Hand-over after the visit to the home-care brand

They want a window cleaning robot with two rotating pads, sold under their name and built by a contract maker, 60,000 a year. Their customers live on upper floors and can't reach the outside of the glass. The robot works from one side of the pane, single or triple glazed.

- It cleans panes from 35 x 35 cm, at a square metre in four minutes or less, and feels the window frame.
- With pads fitted it stays within 325 x 180 x 80 mm and 1.25 kg without cable, and can be lifted off with one wet hand.
- It carries 70 ml of detergent and can spray ahead whichever way it travels.
- If the mains fails, it stays on the pane for at least 20 minutes.
- The brand supplies a 4 mm safety rope. Its tie point must take 500 N, the catch after a two-metre fall.
- The brand's adapter gives 24 V. The robot may draw 60 W. The plug is a 5.5 x 2.5 mm barrel with a screw collar, M8 x 0.75.
- Each pad drive must give 1.3 N m at the pad, continuously.
- The cleaning cloths come off without tools and go in the washing machine. The brand sells spares.

Production may move from one contract assembler to another, so nothing should depend on skilled setting on the line. Returned units are refurbished: motors and other parts that wear must come out with a screwdriver.

Factory cost, boxed without adapter, should stay under 70 euros. The shop price is planned at about 250.

**Design reasoning**

**What holds it on the glass**

Magnets need a second half on the far side and weaken with triple glazing, so the robot uses suction. Pressure fades across each cloth from its 71 mm hole to its 145 mm rim, so I count a circle of 110 mm. At 3,300 Pa a pad presses with 3,300 x 0.0095 m² = 31 N, and at 5,000 Pa with 48 N.

Robot and detergent weigh 1.17 kg, or 11.5 N. With a wet friction of 0.48, which I assume, two standing pads hold 2 x 31 x 0.48 = 30 N. A spinning pad resists little sideways, and then the other holds only 15 N. That is 1.3 times the weight, so the fan needs the 5,000 Pa reserve, which gives 2.0. With the body level, the weight also twists that pad with 11.5 N x 0.0735 m = 0.85 N m, over its grip of 0.83 N m at 3,300 Pa. So the other pad must spin the way whose reaction lifts the body.

**Two pads, one fan between them**

The pads turn at x = ±73.5 mm and are 145 mm across, so the length is 292 mm and the gap between them 2 mm. That leaves 58 mm to move on the smallest pane.

A fan for each pad would keep one sealed if the other crossed a gap. It also costs a second motor and driver, and takes the room of tank and battery above the pads. I use one fan in the middle and a shared duct. The price is that a leak at one pad weakens both. When a pressure sensor on the duct shows the first drop, the controller stops the discs and speeds up the fan; what leak that survives is to be tested.

The impeller is 66 mm across. At 24,500 rpm its tip runs at 85 m/s, and 5,000 Pa is 0.58 of density times tip speed squared, fair for backward blades. A 50 mm wheel would need 32,000 rpm. Impeller and shroud are glass-filled nylon, welded together, on a brass hub.

**Turning a pad with air through its middle**

A central shaft would block the air. Each disc therefore runs on one sealed 50 x 65 x 7 bearing round a hollow spigot of the base. A fixed cap closes the centre and has a C-shaped inlet with a foam filter.

Friction acts at a mean radius of 56 mm: 31 N x 0.48 x 0.056 m = 0.83 N m, and 1.29 N m at 5,000 Pa. This suits the 1.3 N m asked.

An upright motor with its shaft above the floor takes 24 + 43 + 12 = 79 mm before gears or cover, against the 80 allowed. The motor lies flat and drives a worm. The ratio is 36 x 106 / 11 = 347. A 24 V brushed motor gives 0.008 N m at 7,500 rpm; at an estimated 47 % efficiency this makes 0.008 x 347 x 0.47 = 1.3 N m and 22 rpm. The worm's lead angle of 4.9 degrees should hold the pad without current or brake, but at this efficiency only just, so it is to be tested. Brushless motors would last longer, but two more three-phase drivers work against 70 euros.

At the 2.4 N m current limit, the acetal worm wheel sees 2.4 x 11 / 106 / 0.0108 m = 23 N. Over half its 6 mm face, with a form factor of 0.38, a tooth's root sees 23 / (3 x 0.6 x 0.38) = 34 MPa in a short stall, about half of acetal's yield of 65 MPa. Heat and wear at a continuous 1.3 N m are to be worked out. The brass worm has a ball bearing at its tip for thrust and side load. The pinion is on the wet side, so it is sintered stainless steel. Its 11 teeth are shifted by 0.4 module to avoid undercut.

**Knowing where it is when pads slip**

The robot walks by letting one pad stand on the glass while the other spins, and the first pad's drive swings the body about it. Pads slip, so counting their turns gives no distance. A free 29 mm wheel stands in each centre, with its axle along the body. As the body swings about one pad, the other centre moves exactly in that wheel's rolling direction. An eight-pole magnet gives a signal every 91 / 8 = 11 mm, read without contact by a Hall switch in the duct lid.

Two springs of 0.2 N/mm press each wheel down with 1.4 N, and with 2.6 N after 3 mm of rise. The pads keep nearly all the suction load.

Four minutes per square metre, with half of each 292 mm pass overlapping, means 29 mm/s, or a swing of 22 degrees a second. The discs turn at 130 degrees a second, which leaves room for slip.

A sprung bumper on each flank moves 2.5 mm and presses a microswitch. The ends have none; contact there shows only in the wheels' motion, as nothing reads the motor current yet.

**Spray without a pump**

A pump and valves would cost money and leak. Two piezo mesh discs, one on each flank, point outward and 30 degrees toward the glass. A 2 mm wick runs from mesh to mesh through the tank and is meant to keep both wet in any position. Tank and floor are welded polypropylene.

**Shells, grip and rope**

Base and cover are ABS mouldings, with walls mostly 2.2 mm thick. The cover is scooped out on both flanks, which leaves a ribbed grip about 53 mm wide over the fan.

The rope goes round a bar of 4.4 x 10 mm in a 7 mm slot of the cover. As a simple beam with the 4 mm rope in its middle, it sees 250 x (3.5 - 1) = 625 N mm on 26 mm³, or 24 MPa. A metal eye would be stronger, but adds a piece and a joint. ABS yields near 40 MPa, a margin of only 1.7 over a street, so a steel eye anchored in the base must replace the bar; its fastening is to be worked out. The model below doesn't have the eye yet; the eye, the leak test and the open points of the check below hold up its release. Two ribs carry the slot's walls into the crown.

**Processes at 60,000 a year**

This volume pays for moulds for nearly all plastic pieces; they get draft, even walls and cored bosses. Axles and pinion shafts are headed from wire, with ground journals. The worm is turned, so bore, thread and journal run true. The worm wheel is hobbed on its bore. Foam and flat silicone seals are die-cut.

Motors, bearings, piezo discs, switches, sensors, battery, speaker, socket and screws are bought.

**Leads, assembly and repair**

All leads end in plugs at the edge of one board, and none crosses a turning joint. Socket and speaker leads have loops, so the cover can lift 60 mm while connected.

Gearboxes go into the base first, then discs, centre caps and side sensors from below. Duct lid, fan, nozzles, tank, battery and board follow from above, then the cover with six screws. The motor's boss and the worm's tip bearing sit in one moulded gear case, so the mesh needs no setting. The impeller must be balanced on its own motor, which would take a skilled hand on the line. The motor's maker therefore presses it on and balances it, with putty in 14 pockets.

For repair the cover comes off first. The fan then has four screws. The battery lies under the board and its guard, also held by four. Each gearbox has three; the left one also needs board and battery out, the right one the tank. Disc, bearing and wheel come out last, since two of each cap's screws are inside the duct.

**Check against the brief**

- Size: met, 292 x 160 x 71 mm over pads, rollers and button, within 325 x 180 x 80.
- Mass: met, about 1.1 kg against 1.25 kg.
- Smallest pane: the robot fits with 58 mm to spare; cleaning it is to be tested.
- Four minutes per square metre: to be tested. The standing pad must carry weight and drive reaction together, so the control of the spin must be worked out, and walking is the first trial.
- Frame sensing: met on the flanks when the robot meets the frame square. Tilted by more than about 6 degrees, a pad touches first; there and at the ends a current reading must be added, and sensing is to be tested.
- One wet hand: grip provided, to be tested.
- Detergent: met, about 71 ml. A plain oblong tank would hold only about 67 ml below its plug. Between its two feed tubes the tank therefore has a bay 3 mm deep toward the fan, where there is room: 55 x 23 x 3 mm adds 3.8 ml.
- Spray both ways: a nozzle on each flank; wick feed to be tested.
- 20 minutes without mains: 14.8 V x 0.65 Ah = 9.6 Wh, which lasts 23 minutes at 25 W. Aged to 80 % it lasts only 18, so the pack must be larger. To be tested, since fan speed sags as the cells empty.
- Rope, 500 N: missed. The bar holds at 24 MPa, but with too little margin; the steel eye's fastening and the load's path through base and screws are to be worked out, then drop-tested.
- 24 V and plug: met, 5.5 x 2.5 mm with an M8 x 0.75 bush. 60 W: the shafts take 31 W for the fan and 13 W for the drives, and charger, board and spray about 8 W. The motors would need 44 / 52 = 85 % efficiency, which small brushed ones don't reach: missed with all at full load. The controller must pause charging and slow the pads while the fan runs at full power, since the grip needs the fan; how far is to be worked out and tested.
- 1.3 N m: to be tested. The calculation just reaches it, with an estimated efficiency and almost no reserve at 5,000 Pa; if it falls short, the motor must be stronger.
- Washable cloths: met; each pad holds by four ramped hooks and pulls off by hand, and its cover comes off the ring.
- No skilled setting: met for the gears by their moulded case, and for the fan by buying its motor with the impeller on and balanced, at a price to be asked.
- Screwdriver repair: met for whole units. A drive motor comes out only with its gearbox, since the pressed-on worm wheel covers one of its screws. Motor and gearbox are therefore stocked as one spare.
- 60,000 a year: the processes suit it.
- 70 euros: not costed; quotes are needed before release. Brushed motors without encoders, one fan and no pump serve it.

design.py (build123d, millimetres) builds the pieces and their assembly, and ends with product, the parts list, where each made piece names the folder of its shop programs. Its other words: bodies: what moves as one, the first standing still; joins: how the copies of a body hold; joints: a tree, each at 0 in the pose drawn; loose: taken away before the rest moves; stops: copies that meet at the end of a range; couples: gears, screws, belts and cables; followers: pushed along until they touch; rolls: how it runs on the floor; springs: their two ends; cables: drawn only; order: each copy with the way it comes from, and how far; show: about six seconds of the product at work; along: threaded on before the wire is fixed; yearly: how many are made in a year; spec: the ratings, loads, sizes and flows of such a product; drives: what moves each axis; tools: tool points with their payload. Part 1 of 3:

FILE: design.py
"""Oval twin-disc window cleaning robot. The glass is the plane z = 0, x runs along the body."""

import math
from functools import cache

from build123d import *


SIDES = (-1, 1)
DRAFT, RIB_DRAFT, PIN_DRAFT, SHUT_OFF = 1, 0.7, 0.55, 3
BIG_SCREW, LONG_SCREW, SMALL_SCREW = (2.9, 9.5), (2.9, 13), (2.2, 6.5)  # thread-forming, diameter and length
BIG_PILOT, BIG_CLEAR, BIG_BOSS = 2.3, 3.3, 5.8
SMALL_PILOT, SMALL_CLEAR, SMALL_BOSS = 1.75, 2.6, 4.6
LUG, CASE_LUG, FAN_LUG = 2, 1.8, 1.6  # under a screw's head; each screw enters its boss by two diameters
CORNER_R, ROOT_R, STEP_R = 0.9, 0.6, 0.4  # inside corners of mouldings: between walls, at ribs and bosses, in steps and seats
WELD_RIDGE = 0.4  # energy directors; welded pieces are drawn standing on them, before the weld closes the gap

# Body: an oval of four arcs
END_X, END_R, HALF_WIDTH = 76.5, 64, 68
FLANK_R = (END_X**2 + HALF_WIDTH**2 - END_R**2) / (2 * (HALF_WIDTH - END_R))
UNDERSIDE, FLOOR, SEAM, CREASE, TOP = 22, 24, 35, 43.5, 71
WALL = 2.2
BASE_LEAN, BASE_EDGE_R = 0.15, 3
TONGUE, TONGUE_H = 1, 1.8
RIM_LEAN, SHOULDER_R = 0.6, 30
SCOOP_Y, SCOOP_Z, SCOOP_TILT, SCOOP_R, SCOOP_FLARE, SCOOP_BLEND, SCOOP_RIM_R = 80, 43, 13, 55, 15, 8, 3
GRIP_RIBS, GRIP_RIB_R, GRIP_ARC = (5.5, 8.5, 11.5), 1, 44  # above the scoop's floor, for wet fingers
GATE_PAD = (14, 1.6)  # on the back flank
VENT_Y, VENT_PITCH, VENT_COUNT, VENT_SIZE = 48, 5, 9, (2, 13)
WELL_D = 6.5
WELLS = [(x, s * y, z) for x, y, z in ((-31, 59, 36), (55, 57, 45)) for s in SIDES] + [(s * 131.5, -s * 14, 43) for s in SIDES]
LABEL_AT, LABEL_SIZE = (-50, -52.5), (25, 10)
ROPE_X, ROPE_W, ROPE_WALL = 132.3, 7, 1.6  # eye for 4 mm rope, in the end that is up on the pane
ROPE_BAR_AT, ROPE_BAR_SIZE = (137.2, 44.5), (4.4, 10)  # the rope is tied round this bar
ROPE_RIB_Y, ROPE_RIB_KNEE = (3.5, 5.3), (124, 46)  # two ribs tie the eye's side walls into the crown, over the gear cover

# Discs and pads
DISC_X = 73.5
PAD_R, PAD_HOLE_R, PAD_H, PAD_SEAM = 72.5, 35.5, 12.8, 7.5
CLOTH, HEM, HEM_R, CLOTH_BEND = 4, 3, 58, 1
BINDING_T, BINDING_W = 0.8, 4
RING_T, RING_R, RING_HOLE_R = 1.8, PAD_R - CLOTH, PAD_HOLE_R + BINDING_T + CLOTH
GATE_FLAT = 0.8  # on the ring's rim, so that the gate's vestige lies clear of the cloth
DISC_R, DISC_HOLE_R, DISC_UNDER, DISC_TOP, COLLAR_Z = 56.5, 28.3, 10.7, 12.5, 5.5
HOOKS, HOOK_R, HOOK_W, HOOK_T, HOOK_BARB, HOOK_LEAD = 4, 55.1, 7, 1, 0.55, 1.5
BEARING_SIZE, BEARING_Z, SEAT_LAND, CRUSH_RIBS, CRUSH_H = (50, 65, 7), 13.3, 2.9, 12, 0.25  # 6810, on a land and in crush ribs
GEAR_Z, GEAR_TOP, GEAR_SCREW_R, GEAR_SCREW_Z = 13.6, 21.3, 36.5, 14.4
GEAR_POCKET_W, GEAR_RIB, GEAR_RIB_ANGLE = 4.6, 1.3, 13.5  # a well for each screw, and three pockets between each two
SKIRT_R, SKIRT_Z = 44, 15

# Fixed centres; their +x points to the middle of the robot
CAP_R, CAP_Z, CAP_FLOOR = 33, 7.5, 9
SLOT_R, SLOT_END = (21.7, 26.1), 44
BULGE_X, BULGE_R, BULGE_Z = (16.5, 24.5), 12.2, 16.7
CAP_SCREWS = [(i * 13.6, j * 12) for i in SIDES for j in SIDES]
CAP_GROOVE, DRIP_RING = (27.5, 31.7), (29, 30.2)  # a labyrinth that keeps drops from the bearing, whose own seals hold the suction
FILTER_R, FILTER_T, FILTER_TOP, SLOT_BRIDGES = (21.5, 26.3), 2, 11.6, 7  # open-cell
TAIL_ANGLE, TAIL_R, TAIL_BEND, TAIL_L = 55, (22, 25.4), 2, 2  # the filter is pulled out by this tail to be rinsed
WHEEL_R, WHEEL_W, HUB_R, TREADS, TYRE_STRETCH = 14.5, 15, 11.5, 48, 0.03
AXLE_D, AXLE_KNURL_D, AXLE_L, AXLE_X = 2.96, 3.2, 36, -14.4
BUSH_X, BUSH_Z, BUSH_W, BUSH_BORE, BUSH_STUB = (9.5, 13.5), (11.5, 19), 7, 3.15, (3.3, 2.5)
WHEEL_RISE = UNDERSIDE - BUSH_Z[1]  # the wheel gives way further than the wet cloth settles
WHEEL_SPRING_X, WHEEL_SPRING_L = sum(BUSH_X) / 2, 7.5
MAGNET_SIZE, MAGNET_X = (3, 14, 3), 18.2
HALL_X, HALL_Z, HALL_SIZE = DISC_X - 18.8, 25.3, (3.6, 6, 5)

# Drives, greased for life; measured from the disc's axis with +x outward
SPUR_MODULE, GEAR_TEETH, PINION_TEETH, SPUR_SHIFT, GEAR_BACKLASH, PINION_BACKLASH = 0.8, 106, 11, 0.4, 0.18, 0.02
WORM_MODULE, WHEEL_TEETH, WORM_PITCH_D, WORM_BACKLASH = 0.6, 36, 7, 0.08
WORM_LEAD = math.pi * WORM_MODULE
LEAD_ANGLE = math.degrees(math.atan(WORM_MODULE / WORM_PITCH_D))
WORM_D, WORM_ROOT_D, WORM_TIP = WORM_PITCH_D + 2 * WORM_MODULE, WORM_PITCH_D - 2.5 * WORM_MODULE, 0.4
WORM_L, WORM_HUB_L, WORM_HUB_D, WORM_BORE, WORM_BORE_L, WORM_DRILL = 17, 6, 5.2, 2.28, 8.6, 2.15
PINION_ANGLE, PINION_REACH = 17, SPUR_MODULE * (GEAR_TEETH + PINION_TEETH) / 2
PINION_X, PINION_Y = PINION_REACH * math.cos(math.radians(PINION_ANGLE)), PINION_REACH * math.sin(math.radians(PINION_ANGLE))
WORM_X, WORM_Z = PINION_X - (WORM_MODULE * WHEEL_TEETH + WORM_PITCH_D) / 2, 38.5
MOTOR_Y, MOTOR_WALL, MOTOR_WALL_W, WORM_GAP = PINION_Y - 15.5, 2.5, 22.4, 4
TIP_BEARING, TIP_BEARING_Y, WORM_NECK_D = (3, 7, 3), PINION_Y + 9, 4.2  # 683, takes the worm's thrust both ways and its side load
WORM_NECK_END = TIP_BEARING_Y - MOTOR_Y - WORM_GAP
PINION_Z, PINION_W, WORM_WHEEL_W, WORM_WHEEL_HUB = 13.8, 7.7, 6, 8
LOW_BEARING, LOW_BEARING_Z, TOP_BEARING, TOP_BEARING_Z = (5, 11, 5), 23.2, (3, 7, 3), 43.2  # 685 and 683
KNURL_D, COLLAR_D, KNURL_BORE, SHAFT_CHAMFER, SEAT_GRIP = 4, 5.8, 3.94, 0.3, 0.06
CASE_WALL, CASE_R, CASE_RIM, CASE_TOP, CASE_PILOT = 1.8, 14.2, 33, 45.4, 14.6
CASE_SCREWS, CASE_PEGS = [(19.5, 27.3), (44, 31.8), (50, -3.7)], [(15.3, 19), (55, 26)]
NOSE_SIZE, POST_SIZE = (14.8, 16), (10, 4.4)  # round the worm's tip bearing
MOTOR_D, MOTOR_L, MOTOR_TABS, MOTOR_TAB_R, MOTOR_SHAFT, MOTOR_BOSS, MOTOR_SCREW_X = 27.7, 37.8, 5, 9, (2.3, 12), (10, 2), 8

# Duct and fan
DUCT_SIZE, DUCT_CORNER, DUCT_TOP, GASKET_EDGES, GASKET_SHEET = (2 * DISC_X + 19, 41), 6, 29.2, (-1.1, 2), 2
LID_Z, LID_TOP, LID_R, INLET_R = 30.5, 32.5, 45, 11.2
BLISTER_SIZE, BLISTER_TOP, BLISTER_WALL = (16.4, 16), 34, 1.3  # room for the risen wheels
LID_SCREWS = [(i * 70, j * 36) for i in SIDES for j in SIDES]
FAN_SCREWS = [(i * 33.5, j * 33.5) for i in SIDES for j in SIDES]
FAN_PEG_R, FAN_PEG_ANGLES = 42, (135, 225)
TAP_AT, TAP_TOP = (-41.5, -13), 38.5
IMPELLER_R, EYE_R, BLADES, SHROUD_Z, BLADE_Z, IMPELLER_Z = 33, 13, 7, 34.5, 35.4, 43.5
INSERT_D, INSERT_BORE, INSERT_L = 6, 2.98, 7
BALANCE_R, BALANCE_POCKETS, BALANCE_POCKET = 29, 14, (2.4, 0.6)  # for putty: the wheel is balanced to G6.3 on its own motor
VOLUTE_R, VOLUTE_TOP, VOLUTE_WALL, VOLUTE_BLEND, TOWER_R, TOWER_DRAFT = (35, 41.5), 46.4, 1.8, 20, 15.2, 4
FAN_MOTOR_D, FAN_MOTOR_H, FAN_MOTOR_SHAFT, FAN_MOTOR_HOLES, FAN_MOTOR_SLOTS = 27.9, 19.2, (3, 7.5), 8, 6
FAN_MOTOR_Z = IMPELLER_Z + FAN_MOTOR_H
FAN_WINDOW_W, FAN_WINDOW_DEPTH = 13.8, 5.5  # passes the fan lead's XH plug, 12.3 x 5.7

# Side sensors, as the one at +y
HOUSING_W, HOUSING_Y, HOUSING_Z, HOUSING_R, HOUSING_WALL = 34, (35, 62.5), 3, 7, 1.6
HOUSING_BLEND, SKID_H = 1.2, 1
HOUSING_SCREWS = [(s * 11.5, 42.5) for s in SIDES]
BUMPER_W, BUMPER_BACK, BUMPER_Z, BUMPER_TRAVEL = 49, 52.5, (19, 21.7), 2.5
SHIELD_Z, SHIELD_BLEND = 2.4, 1.5
PRONG_X, PRONG_Y, PRONG_Z = (4.3, 6.3), 39.3, 17  # lengthen the bumper's guide
ROLLER_Y, ROLLER_Z, ROLLER_R, ROLLER_W, ROLLER_GAP, ROLLER_PIN = 75.3, 6.7, 4.7, 11.2, 11.8, (2, 16)
SNAP_SLIT, SNAP_SLIT_Y = (1, 3.3), ROLLER_Y - 0.4  # above the pin's keyhole, so that its two sides spring apart
SWITCH_Y, SWITCH_Z, SWITCH_HOLES, SWITCH_HINGE, SWITCH_T, PUSHER_Y = 47, 8, 3.25, (-5.4, 5.3), 5.8, 55.5
SPRING_X, SPRING_Y, SPRING_Z, SPRING_D, SPRING_WIRE, SPRING_COILS, SPRING_FREE = 12.9, 48, 12.5, 4, 0.3, 7, 11
BLADE_T, POCKET_END = 1.6, (PUSHER_Y + 0.1, PUSHER_Y + 1.6)  # each spring lies preloaded in a pocket, whose end a blade of the bumper passes
SENSOR_LEAD_Y, SENSOR_LEAD_HOLE = 39.5, (7, 5.4)  # passes the bumper lead's PH plug, 5.8 x 4.5

# Nozzles and tank
NOZZLE_X, NOZZLE_Y, NOZZLE_Z, NOZZLE_TILT = 38.5, 60, 26, 30
NOZZLE_YAW = math.degrees(math.asin(NOZZLE_X / FLANK_R))
HOLDER_R, HOLDER_FRONT, HOLDER_BACK, POD_R, FUNNEL_D, FUNNEL_BLEND = 9.4, -7, 3.5, 11, (16, 8), 0.7
PIEZO_D, PIEZO_T, SEAL_D, SEAL_SHEET, SEAL_T = 13.8, 0.6, (6.5, 14), 1.5, 1.27
NOZZLE_CAP_T, SPIGOT_D, SPIGOT_BORE, SPIGOT_L = 1.3, 4.7, 2.9, 5.5
NOZZLE_CAP_Z = HOLDER_BACK + 0.3  # on its energy director
TUBE_D, TUBE_RUN, TUBE_BEND = (4, 6), 27, 9
WICK_D, WICK_BEND = 2, 4  # keeps both meshes wet whichever way the robot lies
TANK_X, TANK_SIZE, TANK_CORNER, TANK_Z, TANK_TOP, TANK_WALL = 71, (35.4, 94), 6, 35.5, 62.3, 1.5
TANK_RIM, TANK_RIM_H = 1, 3.3
TANK_BAY = (3, 58, 2.5)  # depth, width and corner of the tank's bay toward the fan, between the feed tubes
TANK_SCREWS = [(TANK_X, s * 52) for s in SIDES]
NECK_D, NECK_TOP, PLUG_D = 14, 68.5, 22
CUP_D, CUP_Z, NECK_SEAL_SIZE = 26, 67, (17.4, 27, 4)  # keep spills out of the body
TAB_SIZE, FINGER_X, FINGER_D, FINGER_Z = (28, 10), 101.5, 20, 63  # the plug's pull tab reaches over a hollow for a fingertip

# Electrics
BATTERY_X, BATTERY_Z, BATTERY_SIZE = -66, 35.5, (42, 62, 11)
BATTERY_PAD_X, BATTERY_PAD_SIZE, BATTERY_PAD_CORNER = -72, (26, 44, 2), 2
GUARD_Z, GUARD_SIZE, GUARD_RIBS = 48, (47, 78, 1.2), (-10, 0, 10)  # the two pads hold the pack, and give as it swells
BOARD_X, BOARD_Z, BOARD_SIZE, BOARD_CORNER, BOARD_HOLE_D = -68.5, 51.5, (47, 94, 1.6), 5, 3.2
BOARD_TOP = BOARD_Z + BOARD_SIZE[2]
BOARD_HOLES = [(i * 17, j * 34.5) for i in SIDES for j in SIDES]
BOARD_POSTS, POST_WEB = [(BOARD_X + x, y) for x, y in BOARD_HOLES], 38
BUTTON_D, BUTTON_H, BUTTON_FLANGE, TACT_H, TACT_HEAD, TACT_PINS, TACT_TRAVEL = 20, 4, 1.2, 7.3, 3.8, (12.5, 5), 0.3
TACT_LEG, TACT_HOLE_D, TACT_BOSSES, TACT_BOSS_HOLE_D = 3.5, 1.2, [(0, s * 4.5) for s in SIDES], 1.8  # as the B3F's drawing
SOCKET_AT, SOCKET_Z = (-102, -35), 61  # for a 5.5 x 2.5 barrel plug, whose collar screws onto the socket's M8 x 0.75 bush
SOCKET_BUSH, SOCKET_FLAT, SOCKET_BODY, SOCKET_TAGS, SOCKET_NUT = (8, 9.5), 3.4, (11, 9), 3.5, (10, 2)
SPEAKER_AT, SPEAKER_Z, SPEAKER_D = (-108, 8), 62.5, 28
PRESSURE_AT, PRESSURE_H, PRESSURE_TUBE_D, PORT_D = (-52.5, TAP_AT[1]), (3.5, 9), (2, 4), 3.2
# Each lead's plug at the board's edge: the way it faces, its place along that edge, its pins and their pitch.
# The fan's has a fourth, blank way, so that it and the battery's can't be swapped
PLUGS = {"supply": (180, -14, 2, 2.5), "battery": (180, -24.2, 3, 2.5), "speaker": (180, 8, 2, 2), "fan": (0, 11.25, 4, 2.5), "right hall": (0, 23, 3, 2),
         "right motor": (270, -5, 2, 2), "front bumper": (270, 2.5, 2, 2), "front nozzle": (270, 10, 2, 2),
         "left motor": (90, -14.5, 2, 2), "left hall": (90, -6, 3, 2), "back bumper": (90, 2.5, 2, 2), "back nozzle": (90, 10, 2, 2)}
PLUG_Z = BOARD_TOP + 3
LEAD_GUIDE_X, LEAD_GUIDE_Y, LEAD_GUIDE_H = (-45, -40), (48.2, 53.1), 7

SCOOP_PLACE = Pos(0, SCOOP_Y, SCOOP_Z) * Rot(-SCOOP_TILT, 0, 0) * Rot(0, 0, 90)
DISC_PLACES = [Pos(-DISC_X, 0) * Rot(0, 0, 180), Pos(DISC_X, 0)]
CAP_PLACES = [place * Rot(0, 0, 180) for place in DISC_PLACES]
HOOK_PLACES = [Rot(0, 0, 360 * (k + 0.5) / HOOKS) for k in range(HOOKS)]
SENSOR_PLACES = [Rot(0, 0, 180), Rot(0, 0, 0)]
NOZZLE_PLACES = [Pos(NOZZLE_X, s * NOZZLE_Y, NOZZLE_Z) * Rot(0, 0, 90 - s * (90 + NOZZLE_YAW)) * Rot(90 - NOZZLE_TILT, 0, 0) for s in SIDES]
ON_FLOOR = (Align.CENTER, Align.CENTER, Align.MIN)


def spot(place, x, y, z=0):
    """A point of a placed unit, in the robot's frame."""
    return tuple((place * Pos(x, y, z)).position)


def spots(places, points):
    return [spot(place, *point)[:2] for place in places for point in points]


def polar(radius, angle):
    return radius * math.cos(math.radians(angle)), radius * math.sin(math.radians(angle))


def slope(angle):
    return math.tan(math.radians(angle))


def outline(points, plane=Plane.XY):
    """A closed sketch through points; a third number rounds that corner."""
    with BuildSketch(plane) as sketch:
        with BuildLine():
            Polyline([point[:2] for point in points], close=True)
        make_face()
        for x, y, radius in (point for point in points if len(point) == 3):
            fillet(sketch.vertices().sort_by_distance((x, y, 0))[0], radius)
    return sketch.sketch


def both_sides(points):
    """Half an outline, completed about its upright axis."""
    return [*points, *((-x, *rest) for x, *rest in reversed(points))]


def spin(points, mode=Mode.ADD):
    """Revolves (radius, z) points about z."""
    revolve(outline(points, Plane.XZ), Axis.Z, mode=mode)


def sleeve(inner, outer, root, tip, draft=DRAFT):
    """A ring wall with these radii at its tip."""
    grow = abs(tip - root) * slope(draft)
    spin([(inner - grow, root), (outer + grow, root), (outer, tip), (inner, tip)])


def pegs(places, root, tip, d, mode=Mode.ADD, draft=RIB_DRAFT):
    """Round bosses or cored holes, d across at the tip and wider at the root."""
    wide = d + 2 * abs(tip - root) * slope(draft)
    low, high = (wide, d) if tip > root else (d, wide)
    with Locations(*[(x, y, min(root, tip)) for x, y in places]):
        if draft:
            Cone(low / 2, high / 2, abs(tip - root), align=ON_FLOOR, mode=mode)
        else:
            Cylinder(d / 2, abs(tip - root), align=ON_FLOOR, mode=mode)


def holes(places, start, end, d):
    pegs(places, start, end, d, Mode.SUBTRACT, draft=0)


def pilots(places, mouth, floor, d):
    """Cored holes for thread-forming screws, d across at the mouth."""
    pegs(places, mouth, floor, d - 2 * abs(mouth - floor) * slope(PIN_DRAFT), Mode.SUBTRACT, PIN_DRAFT)


def raise_from(sketch, root, tip, mode=Mode.ADD, draft=DRAFT):
    """Extrudes a sketch from its size at the root, narrowing to the tip."""
    faces = [face if (face.normal_at().Z > 0) == (tip > root) else -face for face in (Pos(0, 0, root) * sketch).faces()]
    extrude(faces, abs(tip - root), taper=draft, mode=mode)


def ribs(x, y, root, tip, places=(Location(),), mode=Mode.ADD, draft=RIB_DRAFT):
    """A drafted block over the ranges x and y, at each place."""
    x, y = sorted(x), sorted(y)
    block = outline([(x[0], y[0]), (x[1], y[0]), (x[1], y[1]), (x[0], y[1])])
    raise_from(Sketch([(place * block).face() for place in places]), root, tip, mode, draft)


def round_level(z, radius, select=Select.ALL):
    """Rounds the edges that lie at height z."""
    fillet([edge for edge in edges(select) if all(abs((edge @ t).Z - z) < 0.001 for t in (0, 0.3, 1))], radius)


def round_roots(z, radius=ROOT_R):
    """Rounds the corners in which the last feature meets the face at height z."""
    round_level(z, radius, Select.NEW)


def around(count, start=0):
    return [Rot(0, 0, start + 360 * k / count) for k in range(count)]


def rounded(size, radius, grow=0, at=(0, 0)):
    with BuildSketch() as sketch:
        with Locations(at):
            RectangleRounded(size[0] + 2 * grow, size[1] + 2 * grow, radius + grow)
    return sketch.sketch


def tabs(places, d, toward):
    """Round-ended lugs that reach from each place toward a point."""
    with BuildSketch() as sketch:
        for place in places:
            a, b = Vector(place), Vector(toward(*place))
            SlotCenterPoint((a + b) / 2, a, d)
    return sketch.sketch


def gear_outline(module, teeth, backlash, shift=0):
    """Involute teeth of 20 degrees, one on +x."""
    pitch, pressure = module * teeth / 2, math.radians(20)
    base, tip, root = pitch * math.cos(pressure), pitch + module * (1 + shift), pitch - module * (1.25 - shift)
    involute = lambda angle: math.tan(angle) - angle
    thick = module * (math.pi / 2 + 2 * shift * math.tan(pressure)) - backlash
    half = lambda r: math.degrees(thick / (2 * pitch) + involute(pressure) - involute(math.acos(min(base / r, 1))))
    with BuildLine() as tooth:
        for s in SIDES:
            ThreePointArc([polar(r, s * half(r)) for r in (root, (root + tip) / 2, tip)])
        Line(polar(tip, -half(tip)), polar(tip, half(tip)))
        Line(polar(root, half(root)), polar(root, 360 / teeth - half(root)))
    face = Face(Wire([edge.rotate(Axis.Z, 360 * k / teeth) for k in range(teeth) for edge in tooth.edges()]))
    return face if face.normal_at().Z > 0 else -face


# ---------------------------------------------------------------- body


def oval(inset=0):
    angle = math.degrees(math.asin(END_X / (FLANK_R - END_R)))
    x, y, _ = Vector(END_X, 0) + polar(END_R - inset, 90 - angle)
    with BuildSketch() as sketch:
        with BuildLine():
            for s in SIDES:
                ThreePointArc((s * x, -y), (s * (END_X + END_R - inset), 0), (s * x, y))
                ThreePointArc((-x, s * y), (0, s * (HALF_WIDTH - inset)), (x, s * y))
        make_face()
    return sketch.sketch


def oval_body(section, inset, low, high):
    """A solid whose edge has this section (radius from the end's centre, z) all round the oval."""
    angle = math.degrees(math.asin(END_X / (FLANK_R - END_R)))
    start = Pos(END_X, 0) * Rot(0, 0, 90 - angle) * section
    with BuildPart() as body:
        raise_from(oval(inset), low, high, draft=0)
        for turn in around(2):
            revolve(turn * start, Axis(spot(turn, END_X, 0), (0, 0, -1)), 180 - 2 * angle)
            revolve(turn * start, Axis(spot(turn, 0, HALF_WIDTH - FLANK_R), (0, 0, 1)), 2 * angle)
    return body.part


@cache
def base_body(wall=0, top=SEAM):
    """The base's skin, or what lies a wall further in."""
    low, inset = UNDERSIDE + wall * (FLOOR - UNDERSIDE) / WALL, 10
    side = lambda z: END_R - wall - BASE_LEAN * (SEAM - z)
    upright = [(END_R - wall, top)] if top > SEAM else []
    corner = (side(low), low, max(BASE_EDGE_R - wall, WALL / 2))
    section = outline([(END_R - inset, low), corner, (side(SEAM), SEAM), *upright, (END_R - inset, top)], Plane.XZ)
    return oval_body(section, inset, low, top)


def scoop(wall):
    flare = 40 * slope(SCOOP_FLARE)
    floor_r = SCOOP_R + wall * slope(45 - SCOOP_FLARE / 2)
    with BuildPart() as bowl:
        spin([(0, -wall), (floor_r, -wall, SCOOP_BLEND + wall), (floor_r + flare, 40 - wall), (0, 40 - wall)])
    return SCOOP_PLACE * bowl.part


def grip_ribs():
    with BuildPart() as beads:
        with BuildSketch(Plane.XZ.rotated((0, 0, 180 - GRIP_ARC / 2))):
            with Locations(*[(SCOOP_R + high * slope(SCOOP_FLARE) + 0.1, high) for high in GRIP_RIBS]):
                Circle(GRIP_RIB_R)
        revolve(axis=Axis.Z, revolution_arc=GRIP_ARC)
    return [turn * SCOOP_PLACE * bead for turn in around(2) for bead in beads.solids()]


def rope_slot(grow=0):
    """Open toward the body's end, with a flared mouth."""
    half, mouth = ROPE_W / 2 + grow, ROPE_BAR_AT[0] + 1.5
    with BuildSketch() as slot:
        with Locations((ROPE_X, 0)):
            Circle(half)
        flare = [(mouth, half, 2), (mouth + 4, half + 4)] if grow == 0 else [(mouth + 4, half)]
        add(outline([(ROPE_X, half), *flare, *((x, -y, *radius) for x, y, *radius in reversed(flare)), (ROPE_X, -half)]))
    return slot.sketch


@cache
def cover_body(wall=0):
    """The cover's skin, or what lies a wall further in: rim, shoulder and crown, less the two scoops beside the grip."""
    inset, low = 45, SEAM - bool(wall)
    with BuildSketch(Plane.XZ) as section:
        with BuildLine():
            rim = Line((END_R - wall, low), (END_R - wall - RIM_LEAN, CREASE - wall / 6))
            shoulder = JernArc(rim @ 1, polar(1, 100), SHOULDER_R - wall, 50)
            rise = TOP - wall - (shoulder @ 1).Y
            crown = JernArc(shoulder @ 1, shoulder % 1, rise / (1 - math.cos(math.radians(30))), 30)
            Polyline(crown @ 1, (END_R - inset, TOP - wall), (END_R - inset, low), rim @ 0)
        make_face()
    with BuildPart() as body:
        add(oval_body(section.sketch, inset, low, TOP - wall))
        add([turn * scoop(wall) for turn in around(2)], mode=Mode.SUBTRACT)
        if wall in (0, WALL):
            fillet(body.edges(Select.NEW), max(SCOOP_RIM_R - wall, WALL / 2))
    return body.part


def upright_in_nozzle(points):
    """Points (outward, up) from the piezo disc, as (y, z) of the tilted nozzle."""
    return [tuple(Vector(y, z).rotate(Axis.Z, NOZZLE_TILT - 90))[:2] for y, z in points]


def flank_in_nozzle(z, inset=0):
    """The base's flank at height z, as (outward, up) from the piezo disc."""
    out = HALF_WIDTH - NOZZLE_X**2 / (2 * FLANK_R) - NOZZLE_Y
    return out - inset - BASE_LEAN * (SEAM - z), z - NOZZLE_Z


def trough(radius, front, back, high=24):
    """A U along the nozzle's axis, open upward."""
    with BuildPart() as part:
        with BuildSketch(Plane.XY.offset(front)):
            with BuildLine():
                right, left = polar(radius, -SHUT_OFF), polar(radius, 180 + SHUT_OFF)
                ThreePointArc(left, (0, -radius), right)
                Polyline(right, (radius + high * slope(SHUT_OFF), high), (-radius - high * slope(SHUT_OFF), high), left)
            make_face()
        extrude(amount=back - front)
    return part.part


@cache
def nozzle_notch():
    return trough(HOLDER_R + 0.1, HOLDER_FRONT - 6, 14)


@cache
def nozzle_pod():
    with BuildPart() as pod:
        add(trough(POD_R, HOLDER_FRONT, 14))
        top = UNDERSIDE + BASE_EDGE_R
        keep = [flank_in_nozzle(top, 0.15), flank_in_nozzle(5, 0.15), (-25, 5 - NOZZLE_Z), (-25, top - NOZZLE_Z)]
        extrude(outline(upright_in_nozzle(keep), Plane.YZ), 15, both=True, mode=Mode.INTERSECT)
        fillet(pod.edges().filter_by(GeomType.CIRCLE).sort_by(Axis.Z)[0], FUNNEL_BLEND)
    return pod.part


def gear_skirt():
    """Keeps fingers and dirt from the output gear and its pinion."""
    rooms = (((0, 0), 2 * SKIRT_R), ((PINION_X, PINION_Y), CASE_PILOT + 1.6))
    with BuildPart() as skirt:
        for centre, d in rooms:
            pegs([centre], UNDERSIDE + 0.5, SKIRT_Z, d + 2.6)
        for centre, d in rooms:
            pegs([centre], SKIRT_Z, UNDERSIDE + 0.5, d, Mode.SUBTRACT)
    return skirt.part


def well_post(top):
    """Stands round a screw's well, with a rounded root."""
    r = WELL_D / 2 + 1.2
    root = r + (top - FLOOR) * slope(RIB_DRAFT)
    with BuildPart() as post:
        spin([(0, FLOOR - 0.5), (root + ROOT_R + 0.1, FLOOR - 0.5), (root + ROOT_R + 0.1, FLOOR), (root, FLOOR, ROOT_R), (r, top), (0, top)])
    return post.part


def spring_pockets():
    return spots(CAP_PLACES, [(s * WHEEL_SPRING_X, 0) for s in SIDES])


def make_base():
    bearing_r, bearing_top = BEARING_SIZE[0] / 2, BEARING_Z + BEARING_SIZE[2]
    with BuildPart() as spigot:  # carries the disc's bearing, and the air passes through it
        spin([(bearing_r - 2.2, UNDERSIDE + 0.5), (bearing_r + 1.9, UNDERSIDE + 0.5), (bearing_r + 1.8, bearing_top), (bearing_r, bearing_top, STEP_R / 2), (bearing_r, bearing_top - SEAT_LAND),
              (bearing_r - 0.2, BEARING_Z + 0.7), (bearing_r - 0.6, BEARING_Z + 0.3), (bearing_r - 2, BEARING_Z + 0.3)])
    with BuildPart() as saddle:  # under the drive motor
        ribs((WORM_X - 11, WORM_X + 11), (MOTOR_Y - 27, MOTOR_Y - 25.4), FLOOR - 0.5, FLOOR + 5)
        with Locations(Location((WORM_X, MOTOR_Y - 26, WORM_Z), (90, 0, 0))):
            Cylinder(MOTOR_D / 2 + 0.1, 6, mode=Mode.SUBTRACT)
    with BuildPart() as shelf:  # closes the rope eye below
        raise_from(rope_slot(ROPE_WALL + 0.15), FLOOR - 0.5, SEAM, draft=RIB_DRAFT)
        add(base_body(WALL / 2), mode=Mode.INTERSECT)
    with BuildPart() as shelf_core:
        ribs((ROPE_X - 2.6, ROPE_X + 3.7), (-ROPE_W / 2, ROPE_W / 2), UNDERSIDE, SEAM - LUG)
        fillet(shelf_core.edges().filter_by_position(Axis.Z, FLOOR, SEAM), CORNER_R)
    cap_screws, springs, spring_top = spots(CAP_PLACES, CAP_SCREWS), spring_pockets(), BUSH_Z[1] + WHEEL_SPRING_L
    big_posts = [(FAN_SCREWS, LID_Z), (spots(DISC_PLACES, CASE_SCREWS), CASE_RIM - CASE_LUG), (TANK_SCREWS, TANK_Z)]
    sensor_screws = spots(SENSOR_PLACES, HOUSING_SCREWS)
    battery_end = BATTERY_X - BATTERY_SIZE[0] / 2
    with BuildPart() as duct:  # with the bosses of the wheels' springs, and the battery's stop
        raise_from(rounded(DUCT_SIZE, DUCT_CORNER, 1), FLOOR - 0.5, DUCT_TOP)
        raise_from(rounded(DUCT_SIZE, DUCT_CORNER, -0.9), DUCT_TOP, FLOOR - 0.5, Mode.SUBTRACT)
        pegs(springs, FLOOR - 0.5, spring_top + 1.4, SPRING_D + 2.7)
        ribs((battery_end - 2, battery_end - 0.1), (-6, 6), FLOOR - 0.5, BATTERY_Z + 5)
    with BuildPart() as posts:
        add([place * saddle.part for place in DISC_PLACES])
        for places, top in big_posts:
            pegs(places, FLOOR - 0.5, top, BIG_BOSS - 0.3)
        pegs(BOARD_POSTS, FLOOR - 0.5, GUARD_Z, BIG_BOSS - 0.3)  # cored from both ends
        pegs(LID_SCREWS, FLOOR - 0.5, LID_Z, SMALL_BOSS)
        pegs(sensor_screws, FLOOR - 0.5, FLOOR + 4.6, SMALL_BOSS)
        ribs(LEAD_GUIDE_X, (-0.65, 0.65), FLOOR - 0.5, FLOOR + LEAD_GUIDE_H, [Pos(0, s * y) for y in LEAD_GUIDE_Y for s in SIDES])  # keep the leads along the flanks
    with BuildPart() as wells:
        add([Pos(x, y) * well_post(top) for x, y, top in WELLS])
        add(base_body(WALL / 2, TOP), mode=Mode.INTERSECT)
    with BuildPart() as base:
        add(base_body())
        add([place * nozzle_pod() for place in NOZZLE_PLACES])
        raise_from(oval(WALL - TONGUE), SEAM - 0.5, SEAM + TONGUE_H, draft=0)
        round_roots(SEAM, STEP_R)
        round_level(SEAM + TONGUE_H, STEP_R)
        ribs((-GATE_PAD[0] / 2, GATE_PAD[0] / 2), (HALF_WIDTH - 1, HALF_WIDTH), SEAM, SEAM - GATE_PAD[1], draft=0)
        add(base_body(WALL, SEAM + 3), mode=Mode.SUBTRACT)
        add(shelf.part)
        fillet(base.edges(Select.NEW).filter_by_position(Axis.Z, UNDERSIDE, SEAM - 0.5), CORNER_R)
        raise_from(rope_slot(ROPE_WALL + 0.3), SEAM, SEAM + TONGUE_H, Mode.SUBTRACT, draft=0)
        add(shelf_core.part, mode=Mode.SUBTRACT)
        add([place * nozzle_notch() for place in NOZZLE_PLACES], mode=Mode.SUBTRACT)
        add([place * part for place in DISC_PLACES for part in (spigot.part, gear_skirt())])
        round_roots(UNDERSIDE)
        add(duct.solids())
        round_roots(FLOOR, CORNER_R)
        add(posts.solids())
        round_roots(FLOOR)
        for places, top in big_posts:
            pilots(places, top, FLOOR, BIG_PILOT)
        pilots(BOARD_POSTS, GUARD_Z, POST_WEB + LUG - 0.5, BIG_PILOT)
        pegs(BOARD_POSTS, UNDERSIDE, POST_WEB, 2.8, Mode.SUBTRACT)
        pegs(springs, UNDERSIDE, spring_top, SPRING_D + 0.3, Mode.SUBTRACT)
        pegs(springs, UNDERSIDE, UNDERSIDE + 0.8, SPRING_D + 0.3, Mode.SUBTRACT, draft=30)
        pegs(cap_screws, UNDERSIDE + 0.5, UNDERSIDE - 1.5, BIG_BOSS + 2.2)  # collars that centre the caps
        pegs(cap_screws, UNDERSIDE - 1.5, UNDERSIDE, BIG_BOSS - 0.2, Mode.SUBTRACT, draft=8)
        pegs(cap_screws, FLOOR + CORNER_R, FLOOR, BIG_BOSS, Mode.SUBTRACT)  # flat seats for the heads
        pilots(LID_SCREWS, LID_Z, FLOOR, SMALL_PILOT)
        pilots(sensor_screws, UNDERSIDE, FLOOR + 3.3, SMALL_PILOT)
        pegs(spots(SENSOR_PLACES, [(0, SWITCH_Y)]), UNDERSIDE, SWITCH_Z + SWITCH_T + 0.05, 2.4)  # keep the microswitches on their pins
        add(wells.solids())
        for x, y, top in WELLS:
            pegs([(x, y)], UNDERSIDE, top - LUG, WELL_D - 0.3, Mode.SUBTRACT)
            holes([(x, y)], top - LUG, top, BIG_CLEAR)
        with BuildSketch() as ports:
            with Locations(*CAP_PLACES):
                RectangleRounded(WHEEL_W + 1.6, 2 * WHEEL_R + 6, 3)  # wheel and air
                with Locations((DISC_X - HALL_X + 0.5, 0)):
                    RectangleRounded(7.6, 13, 3)  # the magnet rises through it, under the Hall pocket
            with Locations(*CAP_PLACES):
                Circle(bearing_r - 2.15, mode=Mode.INTERSECT)
        raise_from(ports.sketch, UNDERSIDE - 4, FLOOR + CORNER_R, Mode.SUBTRACT, draft=0)
        with BuildSketch() as openings:
            with Locations(*spots(DISC_PLACES, [(PINION_X, PINION_Y)])):
                Circle(CASE_PILOT / 2 + 0.05)
            with Locations(*cap_screws):
                Circle(BIG_CLEAR / 2)
            with Locations(*spots(SENSOR_PLACES, [(0, SENSOR_LEAD_Y)])):
                RectangleRounded(*SENSOR_LEAD_HOLE, CORNER_R)
        raise_from(openings.sketch, UNDERSIDE, FLOOR, Mode.SUBTRACT, draft=0)
        pegs(spots(DISC_PLACES, [(PINION_X, PINION_Y)]), FLOOR, FLOOR - STEP_R, CASE_PILOT + 0.1, Mode.SUBTRACT, draft=45)  # leads the gear case's pilot in
        raise_from(rounded(LABEL_SIZE, 3, at=LABEL_AT), UNDERSIDE, UNDERSIDE + 0.6, Mode.SUBTRACT, draft=0)
    return base.part


def recesses(grow=0, radius=0):
    """For the power socket, round the filler, and for the plug's tab and the finger under it; radius rounds their floors."""
    half = TAB_SIZE[1] / 2 + 1 + grow
    with BuildPart() as recess:
        pegs([(TANK_X, 0)], TOP + 1, CUP_Z - grow, CUP_D + 2 * grow, draft=3)
        ribs((TANK_X, FINGER_X), (-half, half), TOP + 1, CUP_Z - grow, draft=3)
        if radius:
            round_level(CUP_Z - grow, radius)
        for at, floor, d in ((SOCKET_AT, SOCKET_Z, 17), ((FINGER_X, 0), FINGER_Z, FINGER_D)):
            pegs([at], TOP + 1, floor - grow, d + 2 * grow, draft=3)
            if radius:
                round_level(floor - grow, radius)
    return list(recess.solids())


def cover_rebate():
    """Takes the base's tongue, with a lead-in."""
    inset, top = WALL - TONGUE - 0.1, SEAM + TONGUE_H + 0.2
    with BuildPart() as rebate:
        add(oval_body(outline([(END_R - WALL - 1, SEAM), (END_R - inset + 0.3, SEAM), (END_R - inset, SEAM + 0.3), (END_R - inset, top, STEP_R), (END_R - WALL - 1, top)], Plane.XZ), WALL + 1, SEAM, top))
        for keep in (oval(WALL + 0.6), rope_slot(ROPE_WALL + 0.1)):
            raise_from(keep, SEAM, top, Mode.SUBTRACT, draft=0)
    return rebate.part


def rope_ribs():
    """They rise from the rope eye to the floor of the finger's hollow."""
    low = ROPE_RIB_KNEE[1]
    with BuildPart() as pair:
        for s in SIDES:
            ribs((FINGER_X, ROPE_X), [s * y for y in ROPE_RIB_Y], TOP, low, draft=PIN_DRAFT)
        extrude(outline([(FINGER_X, TOP), (FINGER_X, FINGER_Z - LUG / 2), ROPE_RIB_KNEE, (ROPE_X, low), (ROPE_X, TOP)], Plane.XZ), ROPE_W, both=True, mode=Mode.INTERSECT)
    return pair.part


def make_cover():
    with BuildPart() as room:
        add(cover_body(WALL))
        add(recesses(LUG, CORNER_R + LUG / 4), mode=Mode.SUBTRACT)
        fillet(room.edges(Select.NEW), CORNER_R)
        with BuildPart(mode=Mode.PRIVATE) as seat:
            r = SPEAKER_D / 2
            spin([(r - 1.3, TOP), (r + 1.4, TOP), (r + 1.2, SPEAKER_Z - 1.5), (r + 0.1, SPEAKER_Z - 1.5), (r + 0.1, SPEAKER_Z), (r - 1.1, SPEAKER_Z)])
        add(Pos(SPEAKER_AT) * seat.part, mode=Mode.SUBTRACT)
        fillet(room.edges(Select.NEW), STEP_R)
        for x, y, foot in WELLS:
            pegs([(x, y)], TOP, foot, BIG_BOSS, Mode.SUBTRACT)
        raise_from(rope_slot(ROPE_WALL + 0.45), TOP, SEAM - 1, Mode.SUBTRACT, RIB_DRAFT)
        add(rope_ribs(), mode=Mode.SUBTRACT)
    with BuildPart() as cover:
        add([cover_body(), *grip_ribs()])
        add([room.part, *recesses(0, CORNER_R)], mode=Mode.SUBTRACT)
        add(cover_rebate(), mode=Mode.SUBTRACT)
        for x, y, foot in WELLS:
            pilots([(x, y)], foot, foot + (9 if abs(x) < SCOOP_R else 11), BIG_PILOT)  # cored up to the wall
        for end in (SEAM, TOP):
            raise_from(rope_slot(), ROPE_BAR_AT[1], end, Mode.SUBTRACT, -RIB_DRAFT)
        with BuildSketch(Plane.XZ) as bar:
            with Locations(ROPE_BAR_AT):
                SlotOverall(ROPE_BAR_SIZE[1], ROPE_BAR_SIZE[0], rotation=90)
        extrude(bar.sketch, ROPE_W / 2 + 1, both=True)
        with BuildSketch() as openings:
            with Locations((0, VENT_Y), (0, -VENT_Y)):
                with GridLocations(VENT_PITCH, 0, VENT_COUNT, 1):
                    SlotOverall(VENT_SIZE[1], VENT_SIZE[0], rotation=90)
            with Locations((BOARD_X, 0)):
                Circle(BUTTON_D / 2 + 0.4)
            with Locations((TANK_X, 0)):
                Circle(NECK_D / 2 + TANK_WALL + 0.6)
            with Locations(SPEAKER_AT):
                for radius, count in ((0, 1), (4.5, 6), (9, 12)):
                    with PolarLocations(radius, count):
                        Circle(1.1)
        raise_from(openings.sketch, CREASE, TOP + 1, Mode.SUBTRACT, draft=0)
        with BuildSketch() as socket_hole:
            with Locations(SOCKET_AT):
                Circle(SOCKET_BUSH[0] / 2 + 0.1)
                Rectangle(SOCKET_BUSH[0] + 1, 2 * SOCKET_FLAT + 0.2, mode=Mode.INTERSECT)
        raise_from(socket_hole.sketch, SOCKET_Z - LUG, SOCKET_Z, Mode.SUBTRACT, draft=0)
    return cover.part


# ---------------------------------------------------------------- discs and pads


def cloth_section(grow, edge=PAD_SEAM):
    """The pad ring's outline as the cloth is drawn over it, grown by a thickness."""
    inner, outer, bend = RING_HOLE_R - grow, PAD_R - CLOTH + grow, CLOTH_BEND + grow
    return [(inner, CLOTH - grow, bend), (outer, CLOTH - grow, bend), (outer, edge), (inner, edge)]


def hem_section(grow, edge=PAD_SEAM):
    inner, outer, bend = HEM_R + HEM - grow, PAD_R - HEM + grow, 2 * CLOTH_BEND + grow
    return [(inner, edge), (outer, edge), (outer, PAD_H - HEM + grow, bend), (inner, PAD_H - HEM + grow, bend)]


def make_pad_cloth():
    with BuildPart() as cloth:
        spin(cloth_section(CLOTH))
        spin(cloth_section(0), Mode.SUBTRACT)
    return cloth.part


def make_pad_hem():
    with BuildPart() as hem:
        spin(hem_section(HEM))
        spin(hem_section(0), Mode.SUBTRACT)
    return hem.part


def make_pad_binding():
    return washer(2 * PAD_HOLE_R, 2 * (PAD_HOLE_R + BINDING_T), BINDING_W)


def make_pad_ring():
    inner, outer, face = RING_HOLE_R, RING_R, CLOTH + RING_T
    rim, flat = PAD_H - HEM, RING_R - GATE_FLAT
    with BuildPart() as backing:  # keeps the rim's wall behind the gate's flat
        extrude(outline([(flat - 1.7, face), (flat - 1.5, rim), (outer, rim), (outer, face)], Plane.XZ), PAD_R, both=True)
        Cylinder(outer - 1.3, rim, align=ON_FLOOR, mode=Mode.INTERSECT)
    with BuildPart() as hook:
        barb = DISC_TOP + 0.05
        profile = [(HOOK_R + 0.1, face), (HOOK_R + HOOK_T + 0.1, face), (HOOK_R + HOOK_T - 0.05, barb + 1.9), (HOOK_R + 0.15, barb + 1.9),
                   (HOOK_R - HOOK_BARB, barb + 0.7), (HOOK_R - HOOK_BARB, barb + HOOK_BARB - 0.1), (HOOK_R, barb - 0.1)]  # holds by a 45 degree ramp, so the pad pulls off by hand
        extrude(outline(profile, Plane.XZ), HOOK_W, both=True)
        point = both_sides([(HOOK_W / 2, face), (HOOK_W / 2 - 0.1, barb + 0.7), (HOOK_W / 2 - 0.1 - HOOK_LEAD, barb + 1.9)])
        extrude(outline(point, Plane.YZ), PAD_R, both=True, mode=Mode.INTERSECT)
    with BuildPart() as ring:
        spin([(inner, CLOTH, CLOTH_BEND), (outer, CLOTH, CLOTH_BEND), (outer - 0.15, rim, 1), (outer - 1.5, rim), (outer - 1.7, face),
              (inner + 1.6, face), (inner + 1.5, DISC_UNDER), (inner + 0.15, DISC_UNDER)])
        add(backing.part)
        extrude(outline([(flat, CLOTH), (flat, CLOTH + CLOTH_BEND), (flat - 0.15, rim), (PAD_R, rim), (PAD_R, CLOTH)], Plane.XZ), PAD_R, both=True, mode=Mode.SUBTRACT)
        sleeve(HOOK_R - 4.6, HOOK_R - 3.4, face - 0.5, DISC_UNDER)
        ribs((HOOK_R - 4, outer - 1), (-0.6, 0.6), face - 0.5, PAD_SEAM - 0.1, around(4 * HOOKS, 180 / (4 * HOOKS)), draft=0)
        round_level(face, ROOT_R)
        for band in ((inner + 3, HOOK_R - 4), (HOOK_R + 3, outer - 3)):  # bite into the cloth and turn it
            ribs(band, (-0.5, 0.5), CLOTH + 0.5, CLOTH - 0.6, around(6 * HOOKS), draft=5)
        add([turn * hook.part for turn in HOOK_PLACES])
        ribs((HOOK_R - 2.1, HOOK_R + 0.1), (-HOOK_W / 2 - 0.5, HOOK_W / 2 + 0.5), CLOTH, face, HOOK_PLACES, Mode.SUBTRACT, draft=0)  # for the steel under each barb
    return ring.part


def gear_screws():
    return [polar(GEAR_SCREW_R, 45 + 90 * k) for k in range(4)]


def make_disc():
    seat_r = BEARING_SIZE[1] / 2
    with BuildPart() as disc:
        spin([(DISC_HOLE_R, DISC_UNDER), (DISC_R - 0.4, DISC_UNDER), (DISC_R, DISC_UNDER + 0.4), (DISC_R, DISC_TOP), (seat_r - 0.05, DISC_TOP), (seat_r - 0.05, BEARING_Z - 0.3),
              (seat_r - 0.35, BEARING_Z), (seat_r - 1.8, BEARING_Z), (seat_r - 1.8, DISC_TOP), (DISC_HOLE_R, DISC_TOP)])
        sleeve(PAD_HOLE_R - 1.15, PAD_HOLE_R - 0.05, DISC_UNDER + 0.5, COLLAR_Z, RIB_DRAFT)  # the cloth seals on this collar
        ribs((PAD_HOLE_R - 1.8, PAD_HOLE_R - 0.8), (-0.6, 0.6), DISC_UNDER + 0.5, COLLAR_Z + 0.3, around(16, 11.25))
        sleeve(*DRIP_RING, DISC_UNDER + 0.5, CAP_FLOOR + 0.6)
        ribs((RING_HOLE_R + 2.2, HOOK_R - 5.2), (-0.6, 0.6), DISC_UNDER + 0.5, CLOTH + RING_T + 0.5, around(16))
        pegs(gear_screws(), DISC_UNDER + 0.5, PAD_SEAM + 0.1, SMALL_BOSS - 0.3)
        pilots(gear_screws(), DISC_TOP, PAD_SEAM, SMALL_PILOT)
        ribs((HOOK_R - 0.1, DISC_R + 1), (-HOOK_W / 2 - 0.1, HOOK_W / 2 + 0.1), DISC_UNDER, DISC_TOP, HOOK_PLACES, Mode.SUBTRACT, draft=0)  # drive the pad ring's hooks
        mouth = HOOK_W / 2 + 0.1 + HOOK_LEAD
        ribs((HOOK_R - 0.1 - HOOK_LEAD, DISC_R + 3), (-mouth, mouth), DISC_UNDER, DISC_UNDER + 1, HOOK_PLACES, Mode.SUBTRACT, math.degrees(math.atan(HOOK_LEAD)))
    return disc.part


def make_output_gear():
    seat_r, seat_top = BEARING_SIZE[1] / 2, BEARING_Z + BEARING_SIZE[2]
    with BuildSketch() as pockets:
        Circle(GEAR_SCREW_R + GEAR_POCKET_W / 2)
        Circle(GEAR_SCREW_R - GEAR_POCKET_W / 2, mode=Mode.SUBTRACT)
        for angle, land in ((45, GEAR_POCKET_W + 2 * GEAR_RIB), (-GEAR_RIB_ANGLE, GEAR_RIB), (GEAR_RIB_ANGLE, GEAR_RIB)):
            with PolarLocations(GEAR_SCREW_R, 4, angle):
                Rectangle(2 * GEAR_POCKET_W, land, mode=Mode.SUBTRACT)
        fillet(pockets.vertices(), CORNER_R + 0.3)
    with BuildPart() as cores:
        raise_from(pockets.sketch, GEAR_TOP, GEAR_SCREW_Z, draft=RIB_DRAFT)
        round_level(GEAR_SCREW_Z, CORNER_R)
        pegs(gear_screws(), GEAR_TOP, GEAR_SCREW_Z, GEAR_POCKET_W)
    with BuildPart() as gear:
        raise_from(gear_outline(SPUR_MODULE, GEAR_TEETH, GEAR_BACKLASH, -SPUR_SHIFT), GEAR_Z, GEAR_TOP, draft=0)
        pegs([(0, 0)], GEAR_Z, DISC_TOP, SPUR_MODULE * GEAR_TEETH - 3 - 2 * (GEAR_Z - DISC_TOP), draft=45)
        spin([(0, DISC_TOP), (seat_r + 0.6, DISC_TOP), (seat_r + CRUSH_H + 0.05, DISC_TOP + 0.3), (seat_r + CRUSH_H - 0.05, seat_top, STEP_R), (seat_r - 1.5, seat_top), (seat_r - 1.5, GEAR_TOP), (0, GEAR_TOP)], Mode.SUBTRACT)
        ribs((seat_r - 0.04, seat_r + 1), (-0.5, 0.5), seat_top, DISC_TOP + 0.3, around(CRUSH_RIBS), draft=PIN_DRAFT)
        add(cores.solids(), mode=Mode.SUBTRACT)
        holes(gear_screws(), DISC_TOP, GEAR_SCREW_Z, SMALL_CLEAR)
    return gear.part


def open_ring(inner, outer, corner, end=SLOT_END):
    """A C that is open toward the magnet."""
    with BuildSketch() as ring:
        Circle(outer)
        Circle(inner, mode=Mode.SUBTRACT)
        add(outline([(0, 0), polar(50, -end), polar(50, end)]), mode=Mode.SUBTRACT)
        fillet(ring.vertices().filter_by_position(Axis.X, 0, outer), corner)
    return ring.sketch

def make_centre_cap():
    half, (bush_start, bush_end), guide_top = BUSH_W / 2, BUSH_X, UNDERSIDE - 2
    across = lambda x: Plane.YZ.offset(x)
    with BuildPart() as bulge:
        with BuildSketch(across(BULGE_X[0])):
            with Locations((0, BULGE_Z)):
                Circle(BULGE_R)
        extrude(amount=BULGE_X[1] - BULGE_X[0])
        fillet(bulge.edges().filter_by(GeomType.CIRCLE), 0.6)
        split(bisect_by=Plane.XY.offset(CAP_Z + 0.5), keep=Keep.BOTTOM)
    with BuildPart() as pocket:  # for the magnet
        with BuildSketch(across(BULGE_X[0] + 1.2)):
            with Locations((0, BULGE_Z)):
                Circle(BULGE_R - 1.4)
        extrude(amount=BULGE_X[1] - BULGE_X[0] - 2.4)
        fillet(pocket.edges().filter_by(GeomType.CIRCLE), ROOT_R)
    with BuildPart() as saddle:
        ribs((bush_start - 0.2, bush_end + 1.6), (-half - 1.55, half + 1.55), CAP_FLOOR - 0.5, guide_top, draft=PIN_DRAFT)
        ribs((bush_start - 1, bush_end + 0.2), (-half - 0.2, half + 0.2), guide_top, CAP_FLOOR, mode=Mode.SUBTRACT, draft=PIN_DRAFT)
        ribs((bush_start, bush_end + 0.5), (-0.7, 0.7), CAP_FLOOR - 0.5, BUSH_Z[0])
        ribs((bush_end - 0.5, bush_end + 2), (-2, 2), guide_top, WHEEL_R - 2, mode=Mode.SUBTRACT)
    with BuildPart() as cap:
        spin([(0, CAP_Z), (CAP_R - 2, CAP_Z), (CAP_R - 1.6, CAP_Z + 0.4), (CAP_R, CAP_Z + 0.4, 1), (CAP_R, DISC_UNDER - 0.5), (CAP_GROOVE[1], DISC_UNDER - 0.5), (CAP_GROOVE[1], CAP_FLOOR), (0, CAP_FLOOR)])
        sleeve(SLOT_R[1] + 0.2, CAP_GROOVE[0], CAP_FLOOR - 0.5, BEARING_Z)  # clamps the bearing's inner ring
        raise_from(open_ring(SLOT_R[0] - 1.3, SLOT_R[1] + 0.8, 0.5, SLOT_END - 3), CAP_FLOOR, BEARING_Z - 0.5)
        add([turn * saddle.part for turn in around(2)])
        pegs(CAP_SCREWS, CAP_FLOOR - 0.5, UNDERSIDE, BIG_BOSS - 0.3)
        round_level(CAP_FLOOR, ROOT_R)
        raise_from(open_ring(*SLOT_R, 0.8), CAP_Z, FILTER_TOP, Mode.SUBTRACT, RIB_DRAFT)  # air inlet
        raise_from(open_ring(*SLOT_R, 0.8), FILTER_TOP, BEARING_Z, Mode.SUBTRACT, draft=0)
        bridges = [Rot(0, 0, 180 + 36 * (k - SLOT_BRIDGES // 2)) for k in range(SLOT_BRIDGES)]
        ribs((SLOT_R[0] - 0.9, SLOT_R[1] + 0.6), (-0.9, 0.9), FILTER_TOP, BEARING_Z - 0.2, bridges, draft=0)  # carry the rim and back the filter
        raise_from(rounded((WHEEL_W + 0.8, 2 * WHEEL_R - 0.8), 0.8), CAP_Z, CAP_FLOOR, Mode.SUBTRACT, draft=0)
        add(bulge.part)
        add(pocket.part, mode=Mode.SUBTRACT)
        pilots(CAP_SCREWS, UNDERSIDE, CAP_FLOOR, BIG_PILOT)
    return cap.part


def washer(inner, outer, thickness):
    with BuildPart() as ring:
        with BuildSketch():
            Circle(outer / 2)
            Circle(inner / 2, mode=Mode.SUBTRACT)
        extrude(amount=thickness)
    return ring.part


def filter_band():
    """The filter's flat part, which ends square where its tail begins."""
    with BuildSketch() as band:
        add(open_ring(*FILTER_R, 1))
        add(outline([(0, 0), (50, 0), polar(50, TAIL_ANGLE)]), mode=Mode.SUBTRACT)
    return band.sketch


def make_inlet_filter():
    reach, low = TAIL_BEND + FILTER_T, -TAIL_BEND - TAIL_L
    with BuildPart() as tail:
        side = [(0, 0), (-TAIL_BEND - 0.01, 0, TAIL_BEND), (-TAIL_BEND - 0.01, low), (-reach - 0.01, low), (-reach - 0.01, FILTER_T, reach), (0, FILTER_T)]
        extrude(outline(side, Plane.YZ.offset(sum(TAIL_R) / 2)), (TAIL_R[1] - TAIL_R[0]) / 2, both=True)
    with BuildPart() as foam:
        extrude(filter_band(), FILTER_T)
        add(Rot(0, 0, TAIL_ANGLE) * tail.part)
    return foam.part


def make_wheel_hub():
    bore, side, nose = AXLE_KNURL_D / 2 - 0.03, WHEEL_W / 2, BUSH_X[0] - 0.25
    half = [(bore, side), (bore + 0.3, nose), (3, nose), (3.15, 0.9, 0.6), (HUB_R - 1.7, 0.9, 0.6), (HUB_R - 1.5, side), (HUB_R - 0.1, side)]
    with BuildPart() as hub:
        spin([*half, (HUB_R + 0.1, 0), *((r, -z, *radius) for r, z, *radius in reversed(half))])
    return hub.part


def axle_knurl():
    """Where the knurl under the hub starts and ends, from the axle's short end."""
    return [s * WHEEL_W / 2 - AXLE_X for s in SIDES]


def make_axle():
    with BuildPart() as axle:
        pegs([(0, 0)], 0, AXLE_L, AXLE_D, draft=0)
        chamfer(axle.edges().filter_by(GeomType.CIRCLE), 0.2)
        pegs([(0, 0)], *axle_knurl(), AXLE_KNURL_D, draft=0)
    return axle.part


def make_axle_bush():
    """Slides in the cap's saddle; its bore is z, and the stub that holds the spring points to -x."""
    low, top = (WHEEL_R - z for z in BUSH_Z)
    stub, long = BUSH_STUB[0] / 2, BUSH_STUB[1]
    with BuildPart() as bush:
        with BuildSketch():
            add(outline([(low, -BUSH_W / 2, 0.5), (low, BUSH_W / 2, 0.5), (top, BUSH_W / 2), (top, -BUSH_W / 2)]))
            Circle(BUSH_BORE / 2, mode=Mode.SUBTRACT)
        extrude(amount=(BUSH_X[1] - BUSH_X[0]) / 2, both=True)
        revolve(outline([(top, 0), (top, stub), (top - long + 0.8, stub), (top - long, stub - 0.5), (top - long, 0)]), Axis.X)
    return bush.part


def make_wheel_spring():
    return washer(SPRING_D - 2 * SPRING_WIRE, SPRING_D, WHEEL_SPRING_L)


def make_tyre():
    with BuildPart() as tyre:
        add(Pos(0, 0, -WHEEL_W / 2) * washer(2 * HUB_R * (1 - TYRE_STRETCH), 2 * WHEEL_R, WHEEL_W))
        for s in SIDES:  # two staggered rows of tread
            ribs((WHEEL_R - 0.6, WHEEL_R + 1), (-0.4, 0.4), 0, s * WHEEL_W / 2, around(TREADS, s * 90 / TREADS), Mode.SUBTRACT, draft=0)
    return tyre.part


# ---------------------------------------------------------------- drives


def case_outline(grow=0):
    """Round the worm wheel and along the worm."""
    left, right = WORM_X - MOTOR_SCREW_X - 5, PINION_X
    with BuildSketch() as sketch:
        with Locations((PINION_X, PINION_Y)):
            Circle(CASE_R + grow)
        add(outline([(left - grow, MOTOR_Y + 0.3 - grow), (right - 1 + grow, MOTOR_Y + 0.3 - grow), (right, PINION_Y + 9 + grow), (left - grow, PINION_Y + 9 + grow, 4 + grow)]))
    return sketch.sketch


def case_nose(grow=0):
    return rounded(NOSE_SIZE, 2.8, grow, (WORM_X, TIP_BEARING_Y - 1.2))


def case_room(*front):
    """Inside the walls; the points lead from the motor's face to the worm wheel."""
    left, back = WORM_X - MOTOR_SCREW_X - 5 + CASE_WALL, PINION_Y + 9 - CASE_WALL
    with BuildSketch() as sketch:
        with Locations((PINION_X, PINION_Y)):
            Circle(CASE_R - CASE_WALL)
        add(outline([(left, MOTOR_Y), *front, (PINION_X, back), (left, back, 4 - CASE_WALL)]))
    return sketch.sketch


def case_flange():
    with BuildSketch() as flange:
        add([case_outline(), case_nose()])
        add(tabs(CASE_SCREWS, 7, lambda x, y: (x + (PINION_X - x) * 0.25 * (y < 0), y + math.copysign(7, PINION_Y - y))))
        add(tabs(CASE_PEGS, 5, lambda x, y: ((3 * x + PINION_X) / 4, (3 * y + PINION_Y) / 4)))
    return flange.sketch


def motor_holes():
    """The motor's boss is centred in the wall, in line with the tip bearing's seat."""
    with BuildSketch(Plane.XZ.offset(-MOTOR_Y)) as sketch:
        with Locations((WORM_X, WORM_Z)):
            Circle(MOTOR_BOSS[0] / 2 + 0.03)
            with GridLocations(2 * MOTOR_SCREW_X, 0, 2, 1):
                Circle(1.4)
    return sketch.sketch


def tip_seat():
    """The room for the tip bearing; only its outer ring meets the shoulder."""
    _, outer, width = TIP_BEARING
    with BuildPart() as seat:
        spin([(0, 0), (outer / 2 + 0.4, 0), (outer / 2 + 0.02, 0.5), (outer / 2 + 0.02, width), (outer / 2 - 0.9, width), (outer / 2 - 0.9, POST_SIZE[1] + 0.5), (0, POST_SIZE[1] + 0.5)])
    return Pos(WORM_X, TIP_BEARING_Y, WORM_Z) * Rot(-90, 0, 0) * seat.part
